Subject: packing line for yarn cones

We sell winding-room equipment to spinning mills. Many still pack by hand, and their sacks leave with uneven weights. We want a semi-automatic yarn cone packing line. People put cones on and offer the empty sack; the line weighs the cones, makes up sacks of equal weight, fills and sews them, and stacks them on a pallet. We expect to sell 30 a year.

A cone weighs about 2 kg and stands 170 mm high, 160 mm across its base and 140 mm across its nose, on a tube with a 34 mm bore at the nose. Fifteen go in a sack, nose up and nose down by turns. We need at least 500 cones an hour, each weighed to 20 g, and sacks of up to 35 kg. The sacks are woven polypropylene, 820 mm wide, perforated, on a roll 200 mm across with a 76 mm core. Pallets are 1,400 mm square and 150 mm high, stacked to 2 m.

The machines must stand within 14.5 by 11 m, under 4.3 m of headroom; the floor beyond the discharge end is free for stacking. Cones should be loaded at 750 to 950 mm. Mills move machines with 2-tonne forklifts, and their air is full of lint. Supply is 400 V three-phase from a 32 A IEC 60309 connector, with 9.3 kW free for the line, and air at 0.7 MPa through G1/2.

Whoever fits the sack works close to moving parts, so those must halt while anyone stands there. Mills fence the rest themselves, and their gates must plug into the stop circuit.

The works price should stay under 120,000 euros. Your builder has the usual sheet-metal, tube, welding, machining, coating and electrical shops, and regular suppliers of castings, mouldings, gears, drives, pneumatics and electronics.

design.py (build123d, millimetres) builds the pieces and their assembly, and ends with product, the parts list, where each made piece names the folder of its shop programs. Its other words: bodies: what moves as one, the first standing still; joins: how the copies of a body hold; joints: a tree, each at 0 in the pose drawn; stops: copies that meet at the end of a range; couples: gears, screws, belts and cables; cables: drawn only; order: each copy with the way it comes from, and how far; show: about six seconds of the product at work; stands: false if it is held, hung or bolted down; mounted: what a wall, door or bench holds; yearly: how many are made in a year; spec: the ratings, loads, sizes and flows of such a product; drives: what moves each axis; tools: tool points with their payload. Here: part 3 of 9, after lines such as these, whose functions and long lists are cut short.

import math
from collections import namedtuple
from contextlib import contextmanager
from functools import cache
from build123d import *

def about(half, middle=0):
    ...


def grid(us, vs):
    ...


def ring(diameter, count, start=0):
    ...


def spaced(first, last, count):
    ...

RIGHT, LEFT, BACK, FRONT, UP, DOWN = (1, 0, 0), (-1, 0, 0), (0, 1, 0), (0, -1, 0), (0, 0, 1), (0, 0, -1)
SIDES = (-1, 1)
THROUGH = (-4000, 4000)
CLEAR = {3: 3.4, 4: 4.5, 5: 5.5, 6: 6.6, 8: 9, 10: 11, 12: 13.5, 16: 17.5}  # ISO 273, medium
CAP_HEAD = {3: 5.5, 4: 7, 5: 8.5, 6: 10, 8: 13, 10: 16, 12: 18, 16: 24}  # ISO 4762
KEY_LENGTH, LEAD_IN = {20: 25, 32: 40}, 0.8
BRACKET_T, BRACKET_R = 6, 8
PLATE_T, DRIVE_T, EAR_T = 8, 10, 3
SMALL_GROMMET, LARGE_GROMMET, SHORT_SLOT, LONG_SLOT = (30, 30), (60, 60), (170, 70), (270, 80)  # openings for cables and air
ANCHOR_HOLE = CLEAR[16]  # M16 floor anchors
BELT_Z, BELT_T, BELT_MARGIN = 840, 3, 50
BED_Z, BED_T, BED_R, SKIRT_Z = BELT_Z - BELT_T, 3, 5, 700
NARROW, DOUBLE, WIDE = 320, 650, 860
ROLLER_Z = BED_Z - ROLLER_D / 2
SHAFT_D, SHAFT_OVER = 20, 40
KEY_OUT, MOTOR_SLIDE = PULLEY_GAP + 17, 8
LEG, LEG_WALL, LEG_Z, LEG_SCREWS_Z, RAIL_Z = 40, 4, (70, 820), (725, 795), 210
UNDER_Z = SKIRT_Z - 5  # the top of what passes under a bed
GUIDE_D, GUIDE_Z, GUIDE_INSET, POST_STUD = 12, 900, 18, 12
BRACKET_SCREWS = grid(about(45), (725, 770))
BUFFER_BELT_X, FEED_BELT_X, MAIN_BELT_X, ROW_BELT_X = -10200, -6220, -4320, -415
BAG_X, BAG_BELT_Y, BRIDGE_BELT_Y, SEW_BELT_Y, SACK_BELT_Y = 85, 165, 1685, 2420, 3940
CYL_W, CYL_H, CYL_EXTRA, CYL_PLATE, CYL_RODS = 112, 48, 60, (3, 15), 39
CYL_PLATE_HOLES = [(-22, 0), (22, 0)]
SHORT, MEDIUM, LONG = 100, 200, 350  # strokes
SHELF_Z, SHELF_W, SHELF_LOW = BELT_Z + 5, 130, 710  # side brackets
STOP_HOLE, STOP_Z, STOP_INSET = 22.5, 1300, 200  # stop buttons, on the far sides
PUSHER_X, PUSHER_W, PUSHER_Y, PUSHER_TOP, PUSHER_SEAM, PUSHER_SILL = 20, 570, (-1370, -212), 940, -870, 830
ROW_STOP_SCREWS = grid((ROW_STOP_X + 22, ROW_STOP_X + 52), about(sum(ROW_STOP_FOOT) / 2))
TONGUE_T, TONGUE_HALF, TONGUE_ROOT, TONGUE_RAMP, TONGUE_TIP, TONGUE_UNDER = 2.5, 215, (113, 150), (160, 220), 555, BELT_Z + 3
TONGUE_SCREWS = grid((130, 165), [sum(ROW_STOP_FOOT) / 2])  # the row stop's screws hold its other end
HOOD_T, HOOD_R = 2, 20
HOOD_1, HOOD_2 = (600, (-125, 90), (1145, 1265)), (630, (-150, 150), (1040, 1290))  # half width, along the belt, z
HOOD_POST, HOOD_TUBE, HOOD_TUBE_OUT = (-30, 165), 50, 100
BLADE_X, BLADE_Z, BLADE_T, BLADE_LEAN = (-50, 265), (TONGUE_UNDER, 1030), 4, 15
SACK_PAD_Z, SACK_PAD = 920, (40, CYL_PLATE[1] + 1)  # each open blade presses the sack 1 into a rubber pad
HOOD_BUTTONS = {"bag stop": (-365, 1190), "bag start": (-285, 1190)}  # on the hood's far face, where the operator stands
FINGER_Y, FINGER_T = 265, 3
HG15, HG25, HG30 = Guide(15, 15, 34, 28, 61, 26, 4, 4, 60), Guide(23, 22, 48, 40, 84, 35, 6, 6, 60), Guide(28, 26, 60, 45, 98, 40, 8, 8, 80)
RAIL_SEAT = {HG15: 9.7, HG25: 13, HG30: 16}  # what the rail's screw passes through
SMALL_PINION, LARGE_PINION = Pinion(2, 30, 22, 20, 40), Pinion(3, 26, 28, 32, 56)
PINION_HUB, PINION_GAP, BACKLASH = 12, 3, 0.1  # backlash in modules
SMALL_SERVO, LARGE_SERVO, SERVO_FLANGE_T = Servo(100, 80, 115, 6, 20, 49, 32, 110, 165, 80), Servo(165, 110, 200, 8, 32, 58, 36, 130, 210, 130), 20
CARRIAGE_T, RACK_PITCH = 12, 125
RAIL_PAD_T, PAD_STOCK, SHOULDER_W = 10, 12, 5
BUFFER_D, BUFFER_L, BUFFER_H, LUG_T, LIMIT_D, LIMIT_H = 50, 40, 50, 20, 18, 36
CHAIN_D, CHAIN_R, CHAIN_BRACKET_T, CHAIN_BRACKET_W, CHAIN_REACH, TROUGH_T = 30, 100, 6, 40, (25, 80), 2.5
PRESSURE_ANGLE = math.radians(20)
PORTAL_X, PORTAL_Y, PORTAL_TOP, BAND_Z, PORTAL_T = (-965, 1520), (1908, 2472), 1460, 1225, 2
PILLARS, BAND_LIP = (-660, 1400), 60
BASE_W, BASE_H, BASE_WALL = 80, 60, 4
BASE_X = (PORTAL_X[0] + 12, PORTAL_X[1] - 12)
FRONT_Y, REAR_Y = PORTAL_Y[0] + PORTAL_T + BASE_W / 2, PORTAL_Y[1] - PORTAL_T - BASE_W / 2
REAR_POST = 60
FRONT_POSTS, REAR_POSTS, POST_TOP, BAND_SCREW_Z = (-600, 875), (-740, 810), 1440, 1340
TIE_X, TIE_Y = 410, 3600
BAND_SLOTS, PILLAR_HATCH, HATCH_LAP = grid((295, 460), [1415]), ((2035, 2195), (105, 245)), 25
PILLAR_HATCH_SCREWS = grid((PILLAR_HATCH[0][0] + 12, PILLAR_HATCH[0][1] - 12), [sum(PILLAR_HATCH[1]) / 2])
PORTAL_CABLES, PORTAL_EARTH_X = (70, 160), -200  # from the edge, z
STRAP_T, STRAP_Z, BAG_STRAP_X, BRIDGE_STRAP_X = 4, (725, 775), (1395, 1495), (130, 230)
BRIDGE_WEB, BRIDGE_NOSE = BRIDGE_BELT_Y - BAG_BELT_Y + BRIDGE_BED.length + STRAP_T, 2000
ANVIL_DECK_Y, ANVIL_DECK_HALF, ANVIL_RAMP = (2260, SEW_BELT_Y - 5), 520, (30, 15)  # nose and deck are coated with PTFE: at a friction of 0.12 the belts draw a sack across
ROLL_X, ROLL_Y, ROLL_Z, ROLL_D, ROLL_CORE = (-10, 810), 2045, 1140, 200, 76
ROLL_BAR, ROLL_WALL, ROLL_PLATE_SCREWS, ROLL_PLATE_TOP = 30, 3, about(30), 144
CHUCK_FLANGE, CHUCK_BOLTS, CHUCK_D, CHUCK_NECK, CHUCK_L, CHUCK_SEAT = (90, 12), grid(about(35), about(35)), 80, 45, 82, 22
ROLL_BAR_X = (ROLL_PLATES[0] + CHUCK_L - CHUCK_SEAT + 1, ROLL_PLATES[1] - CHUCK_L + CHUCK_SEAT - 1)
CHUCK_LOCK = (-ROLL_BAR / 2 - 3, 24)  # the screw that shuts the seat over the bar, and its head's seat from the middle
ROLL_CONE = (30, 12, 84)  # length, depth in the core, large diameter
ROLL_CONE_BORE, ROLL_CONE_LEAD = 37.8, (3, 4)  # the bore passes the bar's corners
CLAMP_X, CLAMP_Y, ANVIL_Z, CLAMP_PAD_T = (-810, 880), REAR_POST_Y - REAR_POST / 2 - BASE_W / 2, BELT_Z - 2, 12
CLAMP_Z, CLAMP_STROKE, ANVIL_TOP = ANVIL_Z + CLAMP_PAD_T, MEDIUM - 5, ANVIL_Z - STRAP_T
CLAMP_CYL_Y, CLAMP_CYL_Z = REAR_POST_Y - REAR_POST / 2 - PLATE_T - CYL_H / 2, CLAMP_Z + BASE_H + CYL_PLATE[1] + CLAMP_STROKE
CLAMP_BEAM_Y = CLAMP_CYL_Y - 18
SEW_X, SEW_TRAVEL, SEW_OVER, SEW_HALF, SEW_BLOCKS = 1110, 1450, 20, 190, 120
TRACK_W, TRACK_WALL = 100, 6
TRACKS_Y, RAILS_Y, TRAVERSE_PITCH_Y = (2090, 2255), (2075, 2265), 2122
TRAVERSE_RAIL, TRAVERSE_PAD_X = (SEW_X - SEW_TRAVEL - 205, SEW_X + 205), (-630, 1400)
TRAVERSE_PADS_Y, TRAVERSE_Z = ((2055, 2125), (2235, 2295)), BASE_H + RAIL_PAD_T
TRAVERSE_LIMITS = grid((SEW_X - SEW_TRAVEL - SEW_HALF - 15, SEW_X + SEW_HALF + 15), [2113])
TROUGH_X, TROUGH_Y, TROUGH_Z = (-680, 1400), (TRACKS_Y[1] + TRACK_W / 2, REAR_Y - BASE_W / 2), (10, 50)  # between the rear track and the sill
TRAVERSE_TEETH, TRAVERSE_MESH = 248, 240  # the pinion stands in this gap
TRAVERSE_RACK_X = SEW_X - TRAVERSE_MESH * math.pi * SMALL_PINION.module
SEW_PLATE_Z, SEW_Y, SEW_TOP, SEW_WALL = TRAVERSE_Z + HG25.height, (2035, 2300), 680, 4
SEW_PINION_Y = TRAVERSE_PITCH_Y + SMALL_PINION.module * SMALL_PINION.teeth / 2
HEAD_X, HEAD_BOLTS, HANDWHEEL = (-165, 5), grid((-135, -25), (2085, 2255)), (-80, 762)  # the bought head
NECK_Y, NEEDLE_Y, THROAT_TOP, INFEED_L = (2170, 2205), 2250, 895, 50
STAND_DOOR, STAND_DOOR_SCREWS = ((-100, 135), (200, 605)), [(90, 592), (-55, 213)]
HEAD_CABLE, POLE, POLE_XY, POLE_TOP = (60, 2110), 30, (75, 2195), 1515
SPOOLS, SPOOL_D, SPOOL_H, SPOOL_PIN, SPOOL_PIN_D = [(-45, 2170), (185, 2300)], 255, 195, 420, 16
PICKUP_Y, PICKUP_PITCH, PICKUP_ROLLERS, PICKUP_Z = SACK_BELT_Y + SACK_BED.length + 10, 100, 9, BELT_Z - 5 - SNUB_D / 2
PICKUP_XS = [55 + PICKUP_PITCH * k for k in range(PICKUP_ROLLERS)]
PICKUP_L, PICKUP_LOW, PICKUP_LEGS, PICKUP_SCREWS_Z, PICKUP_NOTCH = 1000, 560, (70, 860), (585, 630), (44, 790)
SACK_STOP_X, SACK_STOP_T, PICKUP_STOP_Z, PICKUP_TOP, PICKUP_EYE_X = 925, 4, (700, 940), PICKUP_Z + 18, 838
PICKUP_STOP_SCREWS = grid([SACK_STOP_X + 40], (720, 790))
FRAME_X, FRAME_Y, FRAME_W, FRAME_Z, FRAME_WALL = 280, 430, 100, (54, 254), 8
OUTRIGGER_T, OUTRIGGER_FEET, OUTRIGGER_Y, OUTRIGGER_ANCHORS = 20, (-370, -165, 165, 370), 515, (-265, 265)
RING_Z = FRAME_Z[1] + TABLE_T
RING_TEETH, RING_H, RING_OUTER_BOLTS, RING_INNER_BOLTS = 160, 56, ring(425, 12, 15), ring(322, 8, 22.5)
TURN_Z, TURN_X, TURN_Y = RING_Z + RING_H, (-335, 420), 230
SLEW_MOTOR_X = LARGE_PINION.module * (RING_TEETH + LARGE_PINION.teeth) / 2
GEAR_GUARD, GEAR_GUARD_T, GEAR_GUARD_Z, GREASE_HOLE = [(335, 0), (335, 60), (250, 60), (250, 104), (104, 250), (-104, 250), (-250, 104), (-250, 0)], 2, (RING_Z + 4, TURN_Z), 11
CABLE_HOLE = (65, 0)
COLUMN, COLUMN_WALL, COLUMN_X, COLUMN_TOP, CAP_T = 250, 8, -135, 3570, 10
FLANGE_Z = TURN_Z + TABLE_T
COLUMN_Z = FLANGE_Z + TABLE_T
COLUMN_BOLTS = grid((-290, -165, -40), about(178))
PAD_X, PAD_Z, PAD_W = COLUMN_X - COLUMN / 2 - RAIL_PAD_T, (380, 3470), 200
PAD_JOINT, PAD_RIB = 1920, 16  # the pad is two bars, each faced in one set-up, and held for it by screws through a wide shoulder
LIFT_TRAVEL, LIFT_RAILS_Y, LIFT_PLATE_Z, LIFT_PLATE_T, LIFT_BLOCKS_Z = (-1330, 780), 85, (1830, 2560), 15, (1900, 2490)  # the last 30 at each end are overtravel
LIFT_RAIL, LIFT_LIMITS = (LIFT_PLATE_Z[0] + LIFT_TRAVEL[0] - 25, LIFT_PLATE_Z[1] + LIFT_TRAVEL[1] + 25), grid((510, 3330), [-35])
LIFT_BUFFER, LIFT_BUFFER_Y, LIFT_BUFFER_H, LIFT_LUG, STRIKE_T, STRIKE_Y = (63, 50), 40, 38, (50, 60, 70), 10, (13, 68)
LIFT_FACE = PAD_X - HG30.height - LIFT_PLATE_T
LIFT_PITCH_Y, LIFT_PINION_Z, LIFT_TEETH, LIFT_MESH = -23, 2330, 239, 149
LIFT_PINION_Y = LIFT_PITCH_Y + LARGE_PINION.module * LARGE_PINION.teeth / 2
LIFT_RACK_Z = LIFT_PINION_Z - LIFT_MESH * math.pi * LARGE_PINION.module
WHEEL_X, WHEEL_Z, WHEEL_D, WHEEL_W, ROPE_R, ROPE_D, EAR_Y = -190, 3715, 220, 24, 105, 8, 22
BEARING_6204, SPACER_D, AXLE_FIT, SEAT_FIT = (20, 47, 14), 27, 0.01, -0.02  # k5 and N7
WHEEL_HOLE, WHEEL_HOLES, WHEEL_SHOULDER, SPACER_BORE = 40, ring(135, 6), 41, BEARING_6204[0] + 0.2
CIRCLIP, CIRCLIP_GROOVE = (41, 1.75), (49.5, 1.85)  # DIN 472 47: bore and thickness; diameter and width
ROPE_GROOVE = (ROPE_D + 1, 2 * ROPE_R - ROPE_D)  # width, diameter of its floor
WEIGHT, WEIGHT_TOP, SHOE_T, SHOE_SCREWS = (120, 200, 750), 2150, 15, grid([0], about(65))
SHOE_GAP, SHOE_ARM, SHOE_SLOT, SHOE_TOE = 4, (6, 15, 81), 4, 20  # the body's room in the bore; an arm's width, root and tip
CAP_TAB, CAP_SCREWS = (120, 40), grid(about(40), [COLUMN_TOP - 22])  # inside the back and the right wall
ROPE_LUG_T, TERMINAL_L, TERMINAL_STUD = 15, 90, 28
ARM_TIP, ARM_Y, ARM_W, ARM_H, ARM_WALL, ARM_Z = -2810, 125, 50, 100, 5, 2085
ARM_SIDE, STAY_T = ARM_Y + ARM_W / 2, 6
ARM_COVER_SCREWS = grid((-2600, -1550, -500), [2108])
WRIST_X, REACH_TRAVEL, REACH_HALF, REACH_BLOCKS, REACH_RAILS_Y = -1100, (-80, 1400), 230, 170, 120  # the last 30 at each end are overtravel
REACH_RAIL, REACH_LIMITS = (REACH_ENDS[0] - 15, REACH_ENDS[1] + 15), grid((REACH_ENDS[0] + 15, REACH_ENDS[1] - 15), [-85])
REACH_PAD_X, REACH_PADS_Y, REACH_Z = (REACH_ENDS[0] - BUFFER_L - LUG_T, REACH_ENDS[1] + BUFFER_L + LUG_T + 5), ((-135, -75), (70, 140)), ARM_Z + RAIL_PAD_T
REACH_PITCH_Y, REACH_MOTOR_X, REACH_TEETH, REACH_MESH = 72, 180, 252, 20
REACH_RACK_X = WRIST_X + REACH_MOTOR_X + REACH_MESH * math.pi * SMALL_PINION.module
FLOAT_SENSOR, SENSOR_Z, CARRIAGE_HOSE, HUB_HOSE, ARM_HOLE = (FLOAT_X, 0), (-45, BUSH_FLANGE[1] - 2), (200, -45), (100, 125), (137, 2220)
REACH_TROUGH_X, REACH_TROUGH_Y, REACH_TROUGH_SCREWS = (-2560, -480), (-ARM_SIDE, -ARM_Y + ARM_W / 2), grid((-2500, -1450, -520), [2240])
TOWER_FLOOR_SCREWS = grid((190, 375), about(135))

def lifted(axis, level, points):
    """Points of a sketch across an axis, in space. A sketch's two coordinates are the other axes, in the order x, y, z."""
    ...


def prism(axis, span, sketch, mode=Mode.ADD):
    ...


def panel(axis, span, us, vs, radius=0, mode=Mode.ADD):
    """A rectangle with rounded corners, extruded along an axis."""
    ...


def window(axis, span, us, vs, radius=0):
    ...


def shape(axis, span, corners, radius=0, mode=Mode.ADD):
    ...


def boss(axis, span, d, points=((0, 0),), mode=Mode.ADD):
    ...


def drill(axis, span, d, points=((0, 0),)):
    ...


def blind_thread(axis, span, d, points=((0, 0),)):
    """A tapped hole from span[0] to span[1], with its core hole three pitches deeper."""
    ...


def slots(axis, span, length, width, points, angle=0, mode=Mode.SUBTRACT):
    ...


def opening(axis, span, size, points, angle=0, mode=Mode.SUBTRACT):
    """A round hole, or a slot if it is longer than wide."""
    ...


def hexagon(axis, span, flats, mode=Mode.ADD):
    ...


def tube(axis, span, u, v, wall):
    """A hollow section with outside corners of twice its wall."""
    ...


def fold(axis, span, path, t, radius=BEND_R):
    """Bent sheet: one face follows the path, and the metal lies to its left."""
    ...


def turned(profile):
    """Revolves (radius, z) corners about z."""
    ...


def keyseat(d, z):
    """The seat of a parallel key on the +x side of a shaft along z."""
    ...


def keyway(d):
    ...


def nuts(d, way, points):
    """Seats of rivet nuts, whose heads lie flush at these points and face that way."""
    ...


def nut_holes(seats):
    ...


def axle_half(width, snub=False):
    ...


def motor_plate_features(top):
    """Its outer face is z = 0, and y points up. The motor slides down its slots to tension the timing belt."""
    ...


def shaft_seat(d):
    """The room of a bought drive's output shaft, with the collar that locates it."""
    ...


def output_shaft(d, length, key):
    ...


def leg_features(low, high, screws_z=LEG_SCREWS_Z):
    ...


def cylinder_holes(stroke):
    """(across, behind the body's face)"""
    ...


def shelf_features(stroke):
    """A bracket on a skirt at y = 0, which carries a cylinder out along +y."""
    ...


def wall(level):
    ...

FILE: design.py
@cache
def make_filling_tongue():
    with BuildPart() as p:
        path = [(TONGUE_ROOT[0], BED_Z), (TONGUE_RAMP[0], BED_Z), (TONGUE_RAMP[1], TONGUE_UNDER), (TONGUE_TIP, TONGUE_UNDER)]
        fold("x", about(TONGUE_HALF, PUSHER_X - ROW_BELT_X), path, TONGUE_T)
        panel("z", (BED_Z, BED_Z + TONGUE_T), (TONGUE_SCREWS[0][0] - 14, ROW_STOP_SCREWS[-1][0] + 14), TONGUE_ROOT, 3)
        drill("z", THROUGH, CLEAR[6], TONGUE_SCREWS + [(x, y) for x, y in ROW_STOP_SCREWS if y > 0])
    return p.part


# ---------------------------------------------------------------- Hoods: x along the belt from their brackets


@cache
def make_hood_shelf():
    with BuildPart() as p:
        shelf_features(SHORT)
    return p.part


def hood_post_features(side):
    inner, outer = HOOD_POST
    path = [(-side * SHELF_W / 2, inner), (-side * SHELF_W / 2, outer), (side * SHELF_W / 2, outer), (side * SHELF_W / 2, outer - 60)]
    fold("z", (SHELF_Z, HOOD_1[2][1] - HOOD_T), path[::-side], HOOD_T)
    opening("y", wall(outer), SMALL_GROMMET, [(0, SHELF_Z + CYL_H / 2)])


@cache
def make_left_hood_post():
    with BuildPart() as p:
        hood_post_features(1)
    return p.part


@cache
def make_right_hood_post():
    with BuildPart() as p:
        hood_post_features(-1)
    return p.part


def hood_features(hood):
    half, (near, far), (low, high) = hood
    fold("y", about(half - HOOD_T), [(far, low), (far, high), (near, high), (near, low)], HOOD_T, HOOD_R)


def hood_end_features(hood):
    _, along, (low, high) = hood
    with BuildSketch() as outline:
        with Locations((sum(along) / 2, (low + high) / 2)):
            Rectangle(along[1] - along[0], high - low)
        fillet(outline.vertices().group_by(Axis.Y)[-1], HOOD_R + HOOD_T)
    prism("y", about(HOOD_T / 2), outline.sketch)


@cache
def make_bag_hood():
    with BuildPart() as p:
        hood_features(HOOD_1)
        drill("x", wall(HOOD_1[1][1]), STOP_HOLE, list(HOOD_BUTTONS.values()))
    return p.part


@cache
def make_bag_hood_end():
    with BuildPart() as p:
        hood_end_features(HOOD_1)
    return p.part


@cache
def make_sack_hood():
    with BuildPart() as p:
        hood_features(HOOD_2)
    return p.part


@cache
def make_sack_hood_end():
    with BuildPart() as p:
        hood_end_features(HOOD_2)
    return p.part


@cache
def make_sack_hood_post():
    with BuildPart() as p:
        tube("z", (SHELF_Z, HOOD_2[2][1] - HOOD_T), HOOD_TUBE, HOOD_TUBE, 3)
    return p.part


@cache
def make_centring_finger():
    """Hangs from the hood with its upstream edge flared, and brings a sack to the middle of the belt."""
    with BuildPart() as p:
        fold("z", about((HOOD_2[2][1] - HOOD_T - BELT_Z - 10) / 2), [(-120, 55), (-10, 0), (110, 0)], FINGER_T)
    return p.part


@cache
def make_spreader_blade():
    """The sack is drawn over the two blades. Its top edge leans in. On its spacers at z = 0, y up."""
    low, high = (z - SHELF_Z - CYL_H / 2 for z in BLADE_Z)
    with BuildPart() as p:
        fold("x", BLADE_X, [(low, 0), (high - 45, 0), (high, 45 * math.tan(math.radians(BLADE_LEAN)))], BLADE_T, 5)
        drill("z", THROUGH, CLEAR[8], CYL_PLATE_HOLES)
    return p.part


@cache
def make_mirrored_spreader_blade():
    with BuildPart() as p:
        add(mirror(make_spreader_blade(), Plane.YZ, mode=Mode.PRIVATE))
    return p.part


@cache
def make_sack_pad_plate():
    """On a skirt at y = 0."""
    with BuildPart() as p:
        low, high = SHELF_LOW, SACK_PAD_Z + 20
        shape("y", (0, BRACKET_T), [(-SHELF_W / 2 + 5, low), (SHELF_W / 2 - 5, low), (SHELF_W / 2 - 5, ROLLER_Z), (20, high), (-20, high), (5 - SHELF_W / 2, ROLLER_Z)], 6)
        drill("y", THROUGH, CLEAR[6], BRACKET_SCREWS)
        drill("y", THROUGH, 8, [(0, SACK_PAD_Z)])
    return p.part


@cache
def make_sack_pad():
    with BuildPart() as p:
        boss("z", (0, SACK_PAD[1]), SACK_PAD[0])
        boss("z", (-12, 0), 8)
    return p.part


# ---------------------------------------------------------------- Rails, racks, pinions and servo drives


def pitched(length, pitch):
    """Holes at the maker's pitch, equally far from both ends."""
    span = (length - 30) // pitch * pitch
    return spaced(*about(span / 2, length / 2), round(span / pitch) + 1)


def rail_holes(guide, ends):
    return [ends[0] + x for x in pitched(ends[1] - ends[0], guide.pitch)]


def rail_section(guide, span, play, mode):
    half, top = guide.rail / 2 + play, guide.rail_h + play
    waist = [(half, -play), (half, 0.3 * guide.rail_h + play), (half - 3, 0.42 * guide.rail_h + play), (half - 3, 0.6 * guide.rail_h - play), (half, 0.72 * guide.rail_h - play),
        (half, top)]
    shape("x", span, [*waist, *((-y, z) for y, z in reversed(waist))], mode=mode)


@cache
def make_rail(guide, length):
    """Along x, standing on z = 0."""
    with BuildPart() as p:
        rail_section(guide, (0, length), 0, Mode.ADD)
        drill("z", THROUGH, CLEAR[guide.screw], grid(pitched(length, guide.pitch), [0]))
        drill("z", (RAIL_SEAT[guide], guide.rail_h), CAP_HEAD[guide.screw] + 0.8, grid(pitched(length, guide.pitch), [0]))
    return p.part


def block_holes(guide):
    return "z", (guide.height, guide.height - guide.thread * 1.5), guide.thread, grid(about(guide.holes / 2), about(guide.holes / 2))


@cache
def make_block(guide):
    with BuildPart() as p:
        panel("x", about(guide.length / 2), about(guide.width / 2), (5, guide.height), 1)
        rail_section(guide, about(guide.length), 0.04, Mode.SUBTRACT)
        drill(*block_holes(guide))
    return p.part


def rack_holes(module, teeth):
    return grid(pitched(round(teeth * math.pi * module), RACK_PITCH), [-5.5 * module])


@cache
def make_rack(module, teeth):
    """Its pitch line is the x axis, with a gap at x = 0 and the teeth toward +y."""
    pitch, slope, side, screw = math.pi * module, math.tan(PRESSURE_ANGLE), 10 * module, 2 * module + 2
    tooth = [(pitch / 4 - 1.25 * module * slope, -1.25 * module), (pitch / 4 + module * slope, module)]
    tooth += [(pitch - x, y) for x, y in reversed(tooth)]
    edge = [(k * pitch + x, y) for k in range(teeth) for x, y in tooth]
    with BuildPart() as p:
        shape("z", (0, side), [(0, module - side), (0, -1.25 * module), *edge, (teeth * pitch, -1.25 * module), (teeth * pitch, module - side)])
        drill("z", THROUGH, CLEAR[screw], rack_holes(module, teeth))
        drill("z", (side - screw - 1, side), CAP_HEAD[screw] + 0.8, rack_holes(module, teeth))
    return p.part


def gear_teeth(span, module, teeth, backlash=0, first=0):
    """Involute teeth about z; the first stands so many pitches from +x."""
    pitch_r = module * teeth / 2
    base, tip, root = pitch_r * math.cos(PRESSURE_ANGLE), pitch_r + module, pitch_r - 1.25 * module
    involute = lambda angle: math.tan(angle) - angle
    half = lambda r: (math.pi * module / 2 - backlash) / (2 * pitch_r) + involute(PRESSURE_ANGLE) - involute(math.acos(min(base / r, 1)))
    polar = lambda r, angle: (r * math.cos(angle), r * math.sin(angle))
    radii = spaced(max(base, root), tip, 5)
    with BuildSketch() as outline:
        with BuildLine():
            for k in range(teeth):
                middle, gap = 2 * math.pi * (k + first) / teeth, math.pi / teeth
                for s in SIDES:
                    flank = [polar(r, middle + s * half(r)) for r in radii]
                    ThreePointArc(*flank[:3])
                    ThreePointArc(*flank[2:])
                    if root < base:
                        Line(polar(root, middle + s * half(root)), flank[0])
                ThreePointArc(polar(tip, middle - half(tip)), polar(tip, middle), polar(tip, middle + half(tip)))
                ThreePointArc(polar(root, middle + half(root)), polar(root, middle + gap), polar(root, middle + 2 * gap - half(root)))
        make_face()
    prism("z", span, outline.sketch)


def pinion_features(pinion):
    """The hub stands on z = 0."""
    gear_teeth((PINION_HUB, PINION_HUB + pinion.face), pinion.module, pinion.teeth, BACKLASH * pinion.module)
    boss("z", (0, PINION_HUB), pinion.hub)
    drill("z", THROUGH, pinion.bore + 0.02)
    Cone(pinion.bore / 2 + LEAD_IN, pinion.bore / 2 - LEAD_IN, 2 * LEAD_IN, align=(Align.CENTER, Align.CENTER, Align.MIN), mode=Mode.SUBTRACT)
    keyway(pinion.bore)
    drill("y", (0, pinion.hub), 6, [(0, PINION_HUB / 2)])


@cache
def make_small_pinion():
    with BuildPart() as p:
        pinion_features(SMALL_PINION)
    return p.part


@cache
def make_large_pinion():
    with BuildPart() as p:
        pinion_features(LARGE_PINION)
    return p.part


def servo_holes(servo):
    return ring(servo.circle, 4, 45)


def servo_plug(servo):
    """One plug for power, brake and encoder."""
    return -servo.frame / 2 - 22, 0, 55 - servo.reducer - servo.motor


def servo_seat(axis, servo, middle):
    """In the plate that carries it. The pilot has 0.2 of room each way to set the backlash, and the screws are reached from the motor's side."""
    drill(axis, THROUGH, servo.pilot + 0.4, [middle])
    drill(axis, THROUGH, servo.thread, [(middle[0] + u, middle[1] + v) for u, v in servo_holes(servo)])


@cache
def make_servo(servo):
    """Its flange is z = 0 and its shaft points to +z."""
    end = -servo.reducer - servo.motor
    with BuildPart() as p:
        panel("z", (-SERVO_FLANGE_T, 0), about(servo.flange / 2), about(servo.flange / 2), 5)
        boss("z", (0, 4), servo.pilot)
        boss("z", (-servo.reducer, -SERVO_FLANGE_T), servo.frame)
        panel("z", (end + 35, -servo.reducer), about(servo.frame / 2), about(servo.frame / 2), 15)
        boss("z", (end, end + 35), servo.frame - 14)  # encoder
        boss("x", (servo_plug(servo)[0], 0), 22, [servo_plug(servo)[1:]])
        shaft_seat(servo.shaft)
        drill("z", (-SERVO_FLANGE_T, 0), CLEAR[servo.thread], servo_holes(servo))
    return p.part


@cache
def make_servo_shaft(servo):
    with BuildPart() as p:
        output_shaft(servo.shaft, servo.length, servo.key)
    return p.part


@cache
def make_stop_lug():
    """Stands on z = 0 with its working face at x = 0."""
    half = BUFFER_D / 2
    with BuildPart() as p:
        shape("x", (-LUG_T, 0), [(-half, 0), (half, 0), (half, BUFFER_H + 12), (12, BUFFER_H + half), (-12, BUFFER_H + half), (-half, BUFFER_H + 12)])
        drill("x", THROUGH, 8, [(0, BUFFER_H)])
    return p.part


@cache
def make_rubber_buffer():
    with BuildPart() as p:
        boss("x", (0, BUFFER_L), BUFFER_D, [(0, BUFFER_H)])
        boss("x", (-12, 0), 8, [(0, BUFFER_H)])
    return p.part


@cache
def make_limit_switch():
    """Stands on a pad, and sees the carriage come over it."""
    with BuildPart() as p:
        boss("z", (0, LIMIT_H), LIMIT_D)
        boss("z", (-RAIL_PAD_T + 2, 0), 6)
    return p.part


def chain_bracket_features(reach):
    """Stands on z = 0; the chain's end link lies along x in its hole."""
    panel("x", about(CHAIN_BRACKET_T / 2), about(CHAIN_BRACKET_W / 2), (0, reach + 22), 2)
    drill("x", THROUGH, CHAIN_D + 1, [(0, reach)])


@cache
def make_short_chain_bracket():
    with BuildPart() as p:
        chain_bracket_features(CHAIN_REACH[0])
    return p.part


@cache
def make_long_chain_bracket():
    with BuildPart() as p:
        chain_bracket_features(CHAIN_REACH[1])
    return p.part


def pad_features(xs, ys, shoulder=None):
    """Bright flat bar along x, lying on z = 0. Its milled face stays bare; the shoulder, between these two y, is what the mill leaves."""
    panel("z", (0, RAIL_PAD_T), xs, ys)
    if shoulder:
        panel("z", (0, PAD_STOCK), xs, shoulder)


def shoulder_of(guide, y, side):
    """On that side of the rail at y."""
    return sorted(y + side * (guide.rail / 2 + out) for out in (0, SHOULDER_W))


# ---------------------------------------------------------------- Portal


def strap_nuts(xs):
    return [seat for s in SIDES for seat in nuts(8, (0, s, 0), [(x, s * WIDE / 2, sum(STRAP_Z) / 2) for x in xs])]


def strap_screws():
    return grid([*BAG_STRAP_X, *(BRIDGE_BELT_Y - BAG_BELT_Y + x for x in BRIDGE_STRAP_X)], [sum(STRAP_Z) / 2])


@cache
def make_bridge_frame():
    """Carries the bridge belt. The sack slides on over its nose."""
    half, start = WIDE / 2, BAG_STRAP_X[0] - 20
    with BuildPart() as p:
        fold("z", STRAP_Z, [(start, half), (BRIDGE_WEB, half), (BRIDGE_WEB, -half), (start, -half)], STRAP_T, STRAP_T)
        fold("y", about(half - 12), [(BRIDGE_NOSE, ANVIL_Z), (BRIDGE_WEB, ANVIL_Z), (BRIDGE_WEB, STRAP_Z[0])], STRAP_T, STRAP_T)
        drill("y", THROUGH, CLEAR[8], strap_screws())
    return p.part


def base_length():
    return BASE_X[0] + BASE_W, BASE_X[1] - BASE_W


@cache
def make_portal_sill():
    with BuildPart() as p:
        tube("x", base_length(), BASE_W, BASE_H, BASE_WALL)
        drill("z", THROUGH, ANCHOR_HOLE, grid((-400, 1250), [0]))
    return p.part


@cache
def make_portal_end_sill():
    with BuildPart() as p:
        tube("y", (FRONT_Y - BASE_W / 2, REAR_Y + BASE_W / 2), BASE_W, BASE_H, BASE_WALL)
    return p.part


@cache
def make_track():
    with BuildPart() as p:
        tube("x", base_length(), TRACK_W, BASE_H, TRACK_WALL)
    return p.part


@cache
def make_front_traverse_pad():
    with BuildPart() as p:
        pad_features(TRAVERSE_PAD_X, TRAVERSE_PADS_Y[0], shoulder_of(HG25, RAILS_Y[0], -1))
        drill("z", THROUGH, HG25.screw, grid(rail_holes(HG25, TRAVERSE_RAIL), RAILS_Y[:1]))
        drill("z", THROUGH, 6, [(TRAVERSE_RACK_X + x, TRAVERSE_PITCH_Y + y) for x, y in rack_holes(2, TRAVERSE_TEETH)] + TRAVERSE_LIMITS)
    return p.part

@cache
def make_rear_traverse_pad():
    with BuildPart() as p:
        pad_features(TRAVERSE_PAD_X, TRAVERSE_PADS_Y[1])
        drill("z", THROUGH, HG25.screw, grid(rail_holes(HG25, TRAVERSE_RAIL), RAILS_Y[1:]))
    return p.part


@cache
def make_traverse_trough():
    (front, back), (low, high) = TROUGH_Y, TROUGH_Z
    with BuildPart() as p:
        fold("x", TROUGH_X, [(front, high), (front, low), (back, low), (back, high)], TROUGH_T)
    return p.part


@cache
def make_floor_tie():
    with BuildPart() as p:
        tube("y", (REAR_Y + BASE_W / 2, TIE_Y), BASE_W, BASE_H, BASE_WALL)
    return p.part


def band_nuts(way, post):
    return nuts(6, way, [(0, way[1] * post / 2, BAND_SCREW_Z)])


def roll_nuts(side):
    return nuts(8, (side, 0, 0), [(side * BASE_W / 2, 0, ROLL_Z + z) for z in ROLL_PLATE_SCREWS])


@cache
def make_front_post():
    with BuildPart() as p:
        tube("z", (BASE_H, POST_TOP), BASE_W, BASE_W, BASE_WALL)
        nut_holes(band_nuts(FRONT, BASE_W) + roll_nuts(-1) + roll_nuts(1))
    return p.part


@cache
def make_rear_post():
    with BuildPart() as p:
        tube("z", (BASE_H, POST_TOP), REAR_POST, REAR_POST, BASE_WALL)
        nut_holes(band_nuts(BACK, REAR_POST))
    return p.part


@cache
def make_clamp_seat():
    with BuildPart() as p:
        panel("y", (0, PLATE_T), about(CYL_W / 2 + 10), (CLAMP_CYL_Z, CLAMP_CYL_Z + MEDIUM + CYL_EXTRA), 5)
        drill("y", THROUGH, CLEAR[8], [(u, CLAMP_CYL_Z + v) for u, v in cylinder_holes(MEDIUM)])
    return p.part


def anvil_screws():
    return grid(about(ANVIL_DECK_HALF - 15, BAG_X), [CLAMP_Y])


def anvil_nuts():
    return nuts(6, UP, [(x, 0, BASE_H / 2) for x, _ in anvil_screws()])


@cache
def make_anvil():
    with BuildPart() as p:
        tube("x", CLAMP_X, BASE_W, BASE_H, BASE_WALL)
        nut_holes(anvil_nuts())
    return p.part


@cache
def make_anvil_deck():
    """Its front edge is a ramp, which lifts the sack out of the gap that the sewing head needs."""
    with BuildPart() as p:
        (front, rear), (length, drop) = ANVIL_DECK_Y, ANVIL_RAMP
        fold("x", about(ANVIL_DECK_HALF, BAG_X), [(rear, ANVIL_Z), (front + length, ANVIL_Z), (front, ANVIL_Z - drop)], STRAP_T, STRAP_T)
        drill("z", THROUGH, CLEAR[6], anvil_screws())
    return p.part


@cache
def make_clamp_beam():
    spots = [(x + u, CLAMP_CYL_Y - CLAMP_BEAM_Y) for x in REAR_POSTS for u, _ in CYL_PLATE_HOLES]
    with BuildPart() as p:
        tube("x", CLAMP_X, BASE_W, BASE_H, BASE_WALL)
        drill("z", (0, BASE_H), CLEAR[8], spots)
        drill("z", (-BASE_H, 0), 17, spots)  # for the driver
    return p.part


@cache
def make_clamp_pad():
    with BuildPart() as p:
        panel("z", (-CLAMP_PAD_T, 0), about(WIDE / 2 + 50, BAG_X), about(28), 5)
    return p.part


def roll_plate_screws(side):
    return grid([-side * (ROLL_Y - FRONT_Y)], ROLL_PLATE_SCREWS)


def roll_plate_holes(side):
    """z = 0 is the plate's outer face, and y points up."""
    drill("z", THROUGH, 8, CHUCK_BOLTS)
    drill("z", THROUGH, CLEAR[8], roll_plate_screws(side))


@cache
def make_roll_motor_plate():
    with BuildPart() as p:
        motor_plate_features(ROLL_PLATE_TOP)
        drill("z", THROUGH, SHAFT_D + 6)
        roll_plate_holes(-1)
    return p.part


@cache
def make_roll_end_plate():
    with BuildPart() as p:
        panel("z", (-DRIVE_T, 0), (FRONT_Y - ROLL_Y - 25, 55), about(55), 8)
        roll_plate_holes(1)
    return p.part


@cache
def make_chuck():
    """On the inner face of a plate whose outer face is z = 0."""
    size, flange = CHUCK_FLANGE
    with BuildPart() as p:
        panel("z", (-DRIVE_T - flange, -DRIVE_T), about(size / 2), about(size / 2), 8)
        boss("z", (-DRIVE_T - CHUCK_NECK, -DRIVE_T), 64)
        drill("z", THROUGH, SHAFT_D + 0.1)
        drill("z", about(10.1, -DRIVE_T - CHUCK_NECK / 2), SHAFT_D + 10.2)
        drill("z", THROUGH, CLEAR[8], CHUCK_BOLTS)
    return p.part


def chuck_lock_thread(side):
    return "x", (-side * ROLL_BAR / 2, side * (6 - CHUCK_D / 2)), 6, [(CHUCK_LOCK[0], CHUCK_SEAT / 2 - DRIVE_T - CHUCK_L)]


def make_chuck_spindle(end, side):
    """The bar drops into its seat from -y; the screw that shuts it goes in from that side of x."""
    face, neck = -DRIVE_T - CHUCK_L, -DRIVE_T - CHUCK_NECK - 2
    with BuildPart() as p:
        boss("z", (face, neck), CHUCK_D)
        boss("z", (neck, end), SHAFT_D)
        boss("z", about(10, -DRIVE_T - CHUCK_NECK / 2), SHAFT_D + 10)
        window("z", (face, face + CHUCK_SEAT), about(ROLL_BAR / 2), (-CHUCK_D, ROLL_BAR / 2))
        lock = chuck_lock_thread(side)[3]
        drill("x", (0, side * CHUCK_D), CLEAR[6], lock)
        drill("x", (side * CHUCK_LOCK[1], side * CHUCK_D), CAP_HEAD[6] + 1, lock)
        drill("x", (0, -side * CHUCK_D), 6, lock)
        if end > 0:
            keyseat(SHAFT_D, KEY_OUT)
    return p.part


@cache
def make_roll_bar():
    with BuildPart() as p:
        tube("x", ROLL_BAR_X, ROLL_BAR, ROLL_BAR, ROLL_WALL)
    return p.part


@cache
def make_roll_cone():
    """Its flange bears on the end of the roll's core at z = 0."""
    length, depth, large = ROLL_CONE
    bore, core, (narrower, seat) = ROLL_CONE_BORE / 2, ROLL_CORE / 2, ROLL_CONE_LEAD
    with BuildPart() as p:
        turned([(bore, -depth), (core - narrower, -depth), (core, -seat), (core, 0), (large / 2, 0), (large / 2, length - depth - 1), (large / 2 - 1, length - depth),
            (bore, length - depth)])
        drill("y", (0, large), 8, [(0, (length - depth) / 2)])
    return p.part


def make_fabric_roll():
    with BuildPart() as p:
        boss("x", ROLL_X, ROLL_D)
        drill("x", THROUGH, ROLL_CORE)
    return p.part


def pillar_features(side):
    edge, inner = PORTAL_X[side > 0], PILLARS[side > 0]
    path = [(inner, PORTAL_Y[1]), (edge, PORTAL_Y[1]), (edge, PORTAL_Y[0]), (inner, PORTAL_Y[0])]
    fold("z", (15, PORTAL_TOP - PORTAL_T), path[::-side], PORTAL_T, 10)
    opening("y", wall(PORTAL_Y[1]), LARGE_GROMMET, [(edge - side * PORTAL_CABLES[0], PORTAL_CABLES[1])])


@cache
def make_left_pillar():
    with BuildPart() as p:
        pillar_features(-1)
        drill("y", wall(PORTAL_Y[1]), CLEAR[6], [(REAR_POSTS[0], BAND_SCREW_Z)])
    return p.part


@cache
def make_right_pillar():
    with BuildPart() as p:
        pillar_features(1)
        drill("y", wall(PORTAL_Y[1]), STOP_HOLE, [(PORTAL_X[1] - 60, STOP_Z - 200)])
        window("x", wall(PORTAL_X[1]), *behind(PILLAR_HATCH), 8)
        nut_holes(pillar_hatch_nuts())
    return p.part


def behind(cover):
    """The opening that a cover of these two spans laps."""
    return [(low + HATCH_LAP, high - HATCH_LAP) for low, high in cover]


def pillar_hatch_nuts():
    return nuts(6, RIGHT, lifted("x", PORTAL_X[1], PILLAR_HATCH_SCREWS))


@cache
def make_pillar_hatch():
    with BuildPart() as p:
        panel("x", (PORTAL_X[1], PORTAL_X[1] + PORTAL_T), *PILLAR_HATCH, 8)
        drill("x", THROUGH, CLEAR[6], PILLAR_HATCH_SCREWS)
    return p.part


@cache
def make_front_band():
    with BuildPart() as p:
        fold("x", PILLARS, [(PORTAL_Y[0] + BAND_LIP, PORTAL_TOP), (PORTAL_Y[0], PORTAL_TOP), (PORTAL_Y[0], BAND_Z)], PORTAL_T)
        drill("y", THROUGH, CLEAR[6], grid(FRONT_POSTS, [BAND_SCREW_Z]))
        slots("y", THROUGH, 45, 12, BAND_SLOTS)
    return p.part


@cache
def make_rear_band():
    with BuildPart() as p:
        fold("x", PILLARS, [(PORTAL_Y[1], BAND_Z), (PORTAL_Y[1], PORTAL_TOP), (PORTAL_Y[1] - BAND_LIP, PORTAL_TOP)], PORTAL_T)
        drill("y", THROUGH, CLEAR[6], [(REAR_POSTS[1], BAND_SCREW_Z)])
        slots("y", THROUGH, 45, 12, BAND_SLOTS)
    return p.part


def pillar_cap_features(side, lip):
    edge, inner = PORTAL_X[side > 0], PILLARS[side > 0]
    with BuildSketch() as outline:
        with Locations(((edge + inner) / 2, sum(PORTAL_Y) / 2)):
            Rectangle(abs(edge - inner), PORTAL_Y[1] - PORTAL_Y[0])
        fillet(outline.vertices().group_by(Axis.X)[0 if side < 0 else -1], 10 + PORTAL_T)
    prism("z", (PORTAL_TOP - PORTAL_T, PORTAL_TOP), outline.sketch)
    window("z", THROUGH, (edge - side * lip, 0), (PORTAL_Y[0] + BAND_LIP, PORTAL_Y[1] - BAND_LIP), 8)


@cache
def make_left_pillar_cap():
    with BuildPart() as p:
        pillar_cap_features(-1, 260)
    return p.part


@cache
def make_right_pillar_cap():
    with BuildPart() as p:
        pillar_cap_features(1, 45)
    return p.part


# ---------------------------------------------------------------- Sewing stand, from its middle in x


def sew_blocks():
    return grid(about(SEW_BLOCKS), RAILS_Y)


@cache
def make_sewing_carriage():
    with BuildPart() as p:
        panel("z", (SEW_PLATE_Z, SEW_PLATE_Z + CARRIAGE_T), about(SEW_HALF), (SEW_Y[0] - 8, SEW_Y[1]), 8)
        drill("z", THROUGH, CLEAR[HG25.thread], block_screws(HG25, sew_blocks()))
        servo_seat("z", SMALL_SERVO, (0, SEW_PINION_Y))
    return p.part


@cache
def make_sewing_stand():
    half = SEW_HALF - 10
    with BuildPart() as p:
        fold("z", (SEW_PLATE_Z + CARRIAGE_T, SEW_TOP), [(-half, SEW_Y[1] - 8), (-half, SEW_Y[0]), (half, SEW_Y[0]), (half, SEW_Y[1] - 8)], SEW_WALL, 5)
        window("y", wall(SEW_Y[0]), *behind(STAND_DOOR), 8)
        drill("y", wall(SEW_Y[0]), 6, STAND_DOOR_SCREWS)
    return p.part


@cache
def make_stand_door():
    with BuildPart() as p:
        panel("y", (SEW_Y[0] - PORTAL_T, SEW_Y[0]), *STAND_DOOR, 8)
        slots("y", THROUGH, 180, 24, [(sum(STAND_DOOR[0]) / 2, 285)])  # vent
        drill("y", THROUGH, CLEAR[6], STAND_DOOR_SCREWS)
    return p.part


@cache
def make_sewing_table():
    with BuildPart() as p:
        panel("z", (SEW_TOP, SEW_TOP + PLATE_T), about(SEW_HALF), (SEW_Y[0] - 8, SEW_Y[1]), 8)
        drill("z", THROUGH, CLEAR[8], HEAD_BOLTS)
        drill("z", THROUGH, 30, [HEAD_CABLE])
    return p.part


def head_threads():
    return "z", (SEW_TOP + PLATE_T, SEW_TOP + PLATE_T + 22), 8, HEAD_BOLTS


@cache
def make_sewing_head():
    """The sack's mouth passes the knife and then the throat, which opens toward the clamp."""
    base, (x, z), (neck, throat), bed, nose = SEW_TOP + PLATE_T, HANDWHEEL, NECK_Y, ANVIL_TOP - 2, HEAD_X[0] - INFEED_L
    with BuildPart() as p:
        shape("x", HEAD_X, [(2065, base), (2295, base), (2295, bed), (throat, bed), (throat, THROAT_TOP), (2295, THROAT_TOP), (2295, 1060), (2255, 1095), (neck, 1095),
            (neck, 826), (2065, 826)], 12)
        window("x", THROUGH, (NEEDLE_Y + 6, 2300), (bed - 20, bed + 5))  # the deck's ramp passes here
        shape("y", (throat, NEEDLE_Y + 6), [(HEAD_X[0], bed - 30), (HEAD_X[0], bed), (nose, bed - 24), (nose, bed - 30)])  # infeed: a shoe lifts the mouth,
        shape("y", (throat, NEEDLE_Y + 6), [(HEAD_X[0], THROAT_TOP + 30), (nose, THROAT_TOP + 30), (nose, THROAT_TOP + 24), (HEAD_X[0], THROAT_TOP)])  # and a ski lays it flat
        shape("y", (throat - 2, throat), [(HEAD_X[0], bed - 10), (HEAD_X[0], THROAT_TOP), (HEAD_X[0] - 12, THROAT_TOP), (HEAD_X[0] - 25, bed - 10)])  # hot knife
        boss("z", (850, THROAT_TOP + 5), 8, [(x, NEEDLE_Y)])  # needle bar; its stroke, the looper and the thread are left off
        boss("x", (HEAD_X[1], HEAD_X[1] + 12), 36, [(2235, 1030), (2235, 975)])  # thread tensioners
        drill("y", (2065, 2105.1), 20.1, [HANDWHEEL])
        drill("y", (2084.9, 2095.1), 30.2, [HANDWHEEL])
        drill(*head_threads())
    return p.part


def make_sewing_handwheel():
    with BuildPart() as p:
        boss("y", (2038, 2062), 115, [HANDWHEEL])
        drill("y", (2038, 2044), 95, [HANDWHEEL])
        boss("y", (2062, 2105), 20, [HANDWHEEL])
        boss("y", (2085, 2095), 30, [HANDWHEEL])
    return p.part


@cache
def make_spool_pole():
    with BuildPart() as p:
        tube("z", (SEW_TOP + PLATE_T, POLE_TOP), POLE, POLE, 3)
    return p.part


@cache
def make_spool_tray():
    with BuildPart() as p:
        boss("z", (POLE_TOP, POLE_TOP + BRACKET_T), 200, SPOOLS)
        boss("z", (POLE_TOP, POLE_TOP + BRACKET_T), 180, [POLE_XY])
        drill("z", THROUGH, SPOOL_PIN_D + 0.3, SPOOLS)
    return p.part


@cache
def make_spool_pin():
    with BuildPart() as p:
        boss("z", (-8, SPOOL_PIN), SPOOL_PIN_D)
    return p.part


@cache
def make_thread_spool():
    with BuildPart() as p:
        boss("z", (0, SPOOL_H), SPOOL_D)
        fillet(p.edges(), 14)
        drill("z", THROUGH, SPOOL_PIN_D + 2)
    return p.part


# ---------------------------------------------------------------- Pickup table


@cache
def make_pickup_side():
    """The fork's tines enter through the notches between the rollers."""
    width, floor = PICKUP_NOTCH
    with BuildPart() as p:
        panel("y", about(DRIVE_T / 2), (0, PICKUP_L), (PICKUP_LOW, PICKUP_TOP), 5)
        for x in PICKUP_XS:
            window("y", THROUGH, about(width / 2, x + PICKUP_PITCH / 2), (floor, BELT_Z), 5)
        drill("y", THROUGH, CLEAR[8], grid(PICKUP_XS, [PICKUP_Z]) + grid(PICKUP_LEGS, PICKUP_SCREWS_Z))
        drill("y", THROUGH, 8, PICKUP_STOP_SCREWS)
        blind_thread("z", (PICKUP_TOP, PICKUP_TOP - POST_STUD - 2), 6, [(PICKUP_EYE_X, 0)])
    return p.part


@cache
def make_pickup_leg():
    with BuildPart() as p:
        leg_features(LEG_Z[0], UNDER_Z - LEG, PICKUP_SCREWS_Z)
    return p.part


@cache
def make_pickup_rail():
    with BuildPart() as p:
        tube("y", about(axle_half(DOUBLE, True) - LEG), LEG, LEG, LEG_WALL)
    return p.part


@cache
def make_sack_stop():
    half, x = axle_half(DOUBLE, True), SACK_STOP_X
    with BuildPart() as p:
        fold("z", PICKUP_STOP_Z, [(x + 60, half), (x, half), (x, -half), (x + 60, -half)], SACK_STOP_T, 5)
        drill("y", THROUGH, CLEAR[8], PICKUP_STOP_SCREWS)
        slots("x", THROUGH, 60, 24, grid(spaced(-250, 250, 6), [PICKUP_STOP_Z[1] - 45]))
    return p.part


# ---------------------------------------------------------------- Palletizer base and column


@cache
def make_base_side():
    with BuildPart() as p:
        tube("y", about(FRAME_Y - FRAME_W / 2), FRAME_W, FRAME_Z[1] - FRAME_Z[0], FRAME_WALL)
    return p.part


@cache
def make_base_end():
    with BuildPart() as p:
        tube("x", about(FRAME_X + FRAME_W / 2), FRAME_W, FRAME_Z[1] - FRAME_Z[0], FRAME_WALL)
    return p.part


@cache
def make_base_plate():
    with BuildPart() as p:
        panel("z", (FRAME_Z[1], RING_Z), about(GEAR_GUARD[0][0] + 5), about(FRAME_Y + 20), 20)
        drill("z", THROUGH, 360)
        drill("z", THROUGH, CLEAR[12], RING_OUTER_BOLTS)
    return p.part


@cache
def make_outrigger():
    with BuildPart() as p:
        panel("z", (FRAME_Z[0] - OUTRIGGER_T, FRAME_Z[0]), about(OUTRIGGER_FEET[-1] + 35), (FRAME_Y - 25, OUTRIGGER_Y + 32), 15)
        drill("z", THROUGH, 16, grid(OUTRIGGER_FEET, [OUTRIGGER_Y]))
        drill("z", THROUGH, ANCHOR_HOLE, grid(OUTRIGGER_ANCHORS, [OUTRIGGER_Y]))  # the arm would tip the base: anchors draw it down on its feet
    return p.part


def make_slewing_ring_gear():
    with BuildPart() as p:
        gear_teeth((0, 42), LARGE_PINION.module, RING_TEETH, first=0.5)
        boss("z", (42, RING_H - 6), 446)
        drill("z", THROUGH, 372.2)
        drill("z", (19.9, 36.1), 388.2)
        drill("z", (0, 28), 12, RING_OUTER_BOLTS)
    return p.part


def make_slewing_ring_race():
    with BuildPart() as p:
        boss("z", (6, RING_H), 372)
        boss("z", (20, 36), 388)
        drill("z", THROUGH, 285)
        drill("z", THROUGH, CLEAR[12], RING_INNER_BOLTS)
    return p.part


@cache
def make_turntable():
    with BuildPart() as p:
        panel("z", (TURN_Z, FLANGE_Z), TURN_X, about(TURN_Y), 30)
        panel("z", (TURN_Z, FLANGE_Z), about(135), about(GEAR_GUARD[4][1] + 5), 15)  # roofs the guard
        drill("z", THROUGH, 100, [CABLE_HOLE])
        servo_seat("z", LARGE_SERVO, (SLEW_MOTOR_X, 0))
        drill("z", THROUGH, 12, RING_INNER_BOLTS)
        drill("z", THROUGH, 16, COLUMN_BOLTS)
        drill("z", THROUGH, 8, TOWER_FLOOR_SCREWS)
    return p.part


@cache
def make_gear_guard():
    with BuildPart() as p:
        fold("z", GEAR_GUARD_Z, GEAR_GUARD, GEAR_GUARD_T)
        drill("y", THROUGH, GREASE_HOLE, [(SLEW_MOTOR_X, TURN_Z - PINION_GAP - PINION_HUB / 2)])
    return p.part


@cache
def make_column():
    with BuildPart() as p:
        tube("z", (COLUMN_Z, COLUMN_TOP), COLUMN, COLUMN, COLUMN_WALL)
        drill("y", THROUGH, 25, [(-10, 2660)])  # for the bar that props the counterweight
        drill("y", (-COLUMN, 0), 25, grid((-30, 0, 30), [630]))  # inspection
        for axis in "xy":
            drill(axis, (0, COLUMN), CLEAR[8], CAP_SCREWS)
    return p.part


@cache
def make_column_flange():
    room = COLUMN / 2 - COLUMN_WALL + 1
    with BuildPart() as p:
        panel("z", (FLANGE_Z, COLUMN_Z), (TURN_X[0] + 10, -1), about(TURN_Y - 15), 15)
        window("z", THROUGH, about(room, COLUMN_X), about(room), COLUMN_WALL)
        drill("z", THROUGH, CLEAR[16], COLUMN_BOLTS)
        blind_thread("y", (15 - TURN_Y, 29 - TURN_Y), 6, flange_cover_screws())
    return p.part


def rail_pad_features(low, high):
    """Its x runs up the column."""
    edge = HG30.rail / 2 - LIFT_RAILS_Y
    pad_features((low, high), about(PAD_W / 2), (edge, edge + PAD_RIB))
    drill("z", THROUGH, CLEAR[6], grid(spaced(low + 100, high - 100, 5), [edge + PAD_RIB / 2]))
    rack_screws = [(LIFT_RACK_Z + x, LIFT_PITCH_Y + y) for x, y in rack_holes(3, LIFT_TEETH)]
    for d, spots in ((HG30.screw, grid(rail_holes(HG30, LIFT_RAIL), about(LIFT_RAILS_Y)) + rack_screws), (6, LIFT_LIMITS)):
        drill("z", THROUGH, d, [(x, y) for x, y in spots if low < x < high])


@cache
def make_rail_pad():
    with BuildPart() as p:
        rail_pad_features(PAD_Z[0], PAD_JOINT)
    return p.part


@cache
def make_upper_rail_pad():
    with BuildPart() as p:
        rail_pad_features(PAD_JOINT, PAD_Z[1])
    return p.part


@cache
def make_lift_lug():
    """Stands on z = 0 with its working face at x = 0."""
    with BuildPart() as p:
        panel("z", (0, LIFT_LUG[2]), (-LIFT_LUG[0], 0), about(LIFT_LUG[1] / 2))
        blind_thread("x", (0, -20), 10, [(0, LIFT_BUFFER_H)])
    return p.part


@cache
def make_lift_buffer():
    with BuildPart() as p:
        boss("x", (0, LIFT_BUFFER[1]), LIFT_BUFFER[0], [(0, LIFT_BUFFER_H)])
        boss("x", (-14, 0), 10, [(0, LIFT_BUFFER_H)])
    return p.part


@cache
def make_column_cap():
    with BuildPart() as p:
        panel("z", (COLUMN_TOP, COLUMN_TOP + CAP_T), about(COLUMN / 2, COLUMN_X), about(COLUMN / 2), 2 * COLUMN_WALL)
        drill("z", THROUGH, 30, [(WHEEL_X + ROPE_R, 0)])
    return p.part


@cache
def make_cap_tab():
    with BuildPart() as p:
        panel("y", (-CAP_T, 0), about(CAP_TAB[0] / 2), (COLUMN_TOP - CAP_TAB[1], COLUMN_TOP))
        drill("y", THROUGH, 8, CAP_SCREWS)
    return p.part


@cache
def make_wheel_ear():
    low, right = COLUMN_TOP + CAP_T, COLUMN_X + COLUMN / 2 - 5
    with BuildPart() as p:
        shape("y", about(CAP_T / 2), [(WHEEL_X - 50, low), (right, low), (right, WHEEL_Z - 30), (WHEEL_X + 22, WHEEL_Z + 22), (WHEEL_X - 22, WHEEL_Z + 22)])
        drill("y", THROUGH, CLEAR[10], [(WHEEL_X, WHEEL_Z)])
    return p.part


@cache
def make_rope_wheel():
    _, outside, width = BEARING_6204
    half, rim, seat, shoulder, (groove, floor) = WHEEL_W / 2, WHEEL_D / 2, (outside + SEAT_FIT) / 2, WHEEL_SHOULDER / 2, ROPE_GROOVE
    with BuildPart() as p:
        turned([(shoulder, -half), (rim - 1, -half), (rim, 1 - half), (rim, half - 1), (rim - 1, half), (seat + 1, half), (seat, half - 1), (seat, -width / 2),
            (shoulder, -width / 2)])
        with BuildSketch(Plane.XZ) as rope:
            with Locations(((floor + groove) / 2 + 10, 0)):
                SlotCenterToCenter(20, groove)
        revolve(rope.sketch, Axis.Z, mode=Mode.SUBTRACT)
        drill("z", (width / 2, width / 2 + CIRCLIP_GROOVE[1]), CIRCLIP_GROOVE[0])
        drill("z", THROUGH, WHEEL_HOLE, WHEEL_HOLES)
    return p.part


def make_circlip():
    with BuildPart() as p:
        boss("z", (0, CIRCLIP[1]), CIRCLIP_GROOVE[0])
        drill("z", THROUGH, CIRCLIP[0])
        window("z", THROUGH, (0, CIRCLIP_GROOVE[0]), about(6))
    return p.part


def make_wheel_bearing_inner():
    with BuildPart() as p:
        boss("z", (0, BEARING_6204[2]), 28.6)
        drill("z", THROUGH, BEARING_6204[0])
    return p.part


def make_wheel_bearing_outer():
    with BuildPart() as p:
        boss("z", (0, BEARING_6204[2]), BEARING_6204[1])
        drill("z", THROUGH, 29.2)
    return p.part


@cache
def make_wheel_axle():
    r = (BEARING_6204[0] + AXLE_FIT) / 2
    with BuildPart() as p:
        turned([(0, -EAR_Y), (r - LEAD_IN, -EAR_Y), (r, LEAD_IN - EAR_Y), (r, EAR_Y - LEAD_IN), (r - LEAD_IN, EAR_Y), (0, EAR_Y)])
        drill("z", THROUGH, 10)
    return p.part


@cache
def make_wheel_spacer():
    with BuildPart() as p:
        boss("z", (BEARING_6204[2] / 2, EAR_Y), SPACER_D)
        drill("z", THROUGH, SPACER_BORE)
    return p.part


@cache
def make_counterweight():
    """Hangs from z = 0."""
    with BuildPart() as p:
        panel("z", (-WEIGHT[2], 0), about(WEIGHT[0] / 2), about(WEIGHT[1] / 2))
        blind_thread("z", (0, -TERMINAL_STUD - 4), 12)
        blind_thread("z", (0, -20), 10, SHOE_SCREWS)
        blind_thread("z", (-WEIGHT[2], 20 - WEIGHT[2]), 10, SHOE_SCREWS)
    return p.part


@cache
def make_weight_shoe():
    """Only the toes of eight arms run in the column's raw bore. They give 3 at 30 N each, and the tube's seam passes between them."""
    bore, middle, (arm, root, tip) = COLUMN / 2 - COLUMN_WALL, COLUMN_X - WHEEL_X - ROPE_R, SHOE_ARM
    body = bore - SHOE_GAP
    with BuildPart() as p:
        with BuildSketch() as outline:
            RectangleRounded(2 * body, 2 * body, 2 * COLUMN_WALL)
            with PolarLocations(0, 4):
                with Locations(*grid([body], about(tip - SHOE_TOE / 2))):
                    Rectangle(2 * (SHOE_GAP - 0.3), SHOE_TOE)
                with Locations(*grid([body - arm - SHOE_SLOT / 2], about((root + tip + SHOE_SLOT) / 2))):
                    SlotOverall(tip + SHOE_SLOT - root, SHOE_SLOT, rotation=90, mode=Mode.SUBTRACT)
                with Locations(*grid([body], about(tip + SHOE_SLOT / 2))):
                    Rectangle(2 * arm + SHOE_SLOT, SHOE_SLOT, mode=Mode.SUBTRACT)
        prism("z", (0, SHOE_T), Location((middle, 0)) * outline.sketch)
        drill("z", THROUGH, 34)
        drill("z", THROUGH, CLEAR[10], SHOE_SCREWS)
    return p.part


@cache
def make_rope_terminal():
    with BuildPart() as p:
        boss("z", (-TERMINAL_STUD, 0), 12)
        hexagon("z", (0, 14), 19)
        boss("z", (14, TERMINAL_L), 15)
    return p.part


# ---------------------------------------------------------------- Arm


def lift_blocks():
    return grid(about(LIFT_RAILS_Y), LIFT_BLOCKS_Z)


@cache
def make_lift_carriage():
    with BuildPart() as p:
        panel("x", (LIFT_FACE, LIFT_FACE + LIFT_PLATE_T), about(ARM_SIDE + 25), LIFT_PLATE_Z, 12)
        drill("x", THROUGH, CLEAR[HG30.thread], block_screws(HG30, lift_blocks()))
        servo_seat("x", LARGE_SERVO, (LIFT_PINION_Y, LIFT_PINION_Z))
        drill("x", THROUGH, 44, [ARM_HOLE])  # cables
    return p.part


@cache
def make_rope_lug():
    x = WHEEL_X - ROPE_R
    with BuildPart() as p:
        panel("z", (LIFT_PLATE_Z[1] - 10 - ROPE_LUG_T, LIFT_PLATE_Z[1] - 10), (LIFT_FACE + LIFT_PLATE_T, x + 18), about(16))
        drill("z", THROUGH, CLEAR[12], [(x, 0)])
    return p.part


@cache
def make_strike_plate():
    """On an end of the carriage, where it meets a buffer."""
    with BuildPart() as p:
        panel("z", (0, STRIKE_T), (LIFT_FACE, PAD_X - 8), STRIKE_Y, 3)
    return p.part


@cache
def make_arm_tube():
    with BuildPart() as p:
        tube("x", (ARM_TIP, LIFT_FACE), ARM_W, ARM_H, ARM_WALL)
    return p.part


@cache
def make_arm_tie():
    with BuildPart() as p:
        tube("y", about(ARM_Y - ARM_W / 2), ARM_W, ARM_H, ARM_WALL)
    return p.part


@cache
def make_arm_stay():
    low = ARM_Z - 45
    with BuildPart() as p:
        shape("y", about(STAY_T / 2), [(LIFT_FACE, low), (LIFT_FACE, 2490), (LIFT_FACE - 40, 2490), (LIFT_FACE - 440, low + 50), (LIFT_FACE - 440, low)])
        drill("y", THROUGH, 6, ARM_COVER_SCREWS[2:])
        drill("y", THROUGH, 4, REACH_TROUGH_SCREWS[2:])
    return p.part


@cache
def make_arm_gusset():
    top, low = ARM_Z - ARM_H, LIFT_PLATE_Z[0] + 10
    with BuildPart() as p:
        shape("y", about(STAY_T / 2), [(LIFT_FACE, top), (LIFT_FACE - 200, top), (LIFT_FACE - 200, top - 15), (LIFT_FACE - 20, low), (LIFT_FACE, low)])
        drill("y", THROUGH, 50, [(LIFT_FACE - 55, top - 48)])
    return p.part


@cache
def make_cover_tab():
    with BuildPart() as p:
        panel("y", about(STAY_T / 2), about(20), (ARM_Z - 35, ARM_Z + 40), 6)
        drill("y", THROUGH, 6, [(0, ARM_COVER_SCREWS[0][1])])
    return p.part


@cache
def make_narrow_reach_pad():
    with BuildPart() as p:
        pad_features(REACH_PAD_X, REACH_PADS_Y[0], shoulder_of(HG25, -REACH_RAILS_Y, 1))
        drill("z", THROUGH, HG25.screw, grid(rail_holes(HG25, REACH_RAIL), [-REACH_RAILS_Y]) + REACH_LIMITS)
    return p.part


@cache
def make_wide_reach_pad():
    with BuildPart() as p:
        pad_features(REACH_PAD_X, REACH_PADS_Y[1])
        drill("z", THROUGH, HG25.screw, grid(rail_holes(HG25, REACH_RAIL), [REACH_RAILS_Y]))
        drill("z", THROUGH, 6, [(REACH_RACK_X - x, REACH_PITCH_Y - y) for x, y in rack_holes(2, REACH_TEETH)])
    return p.part
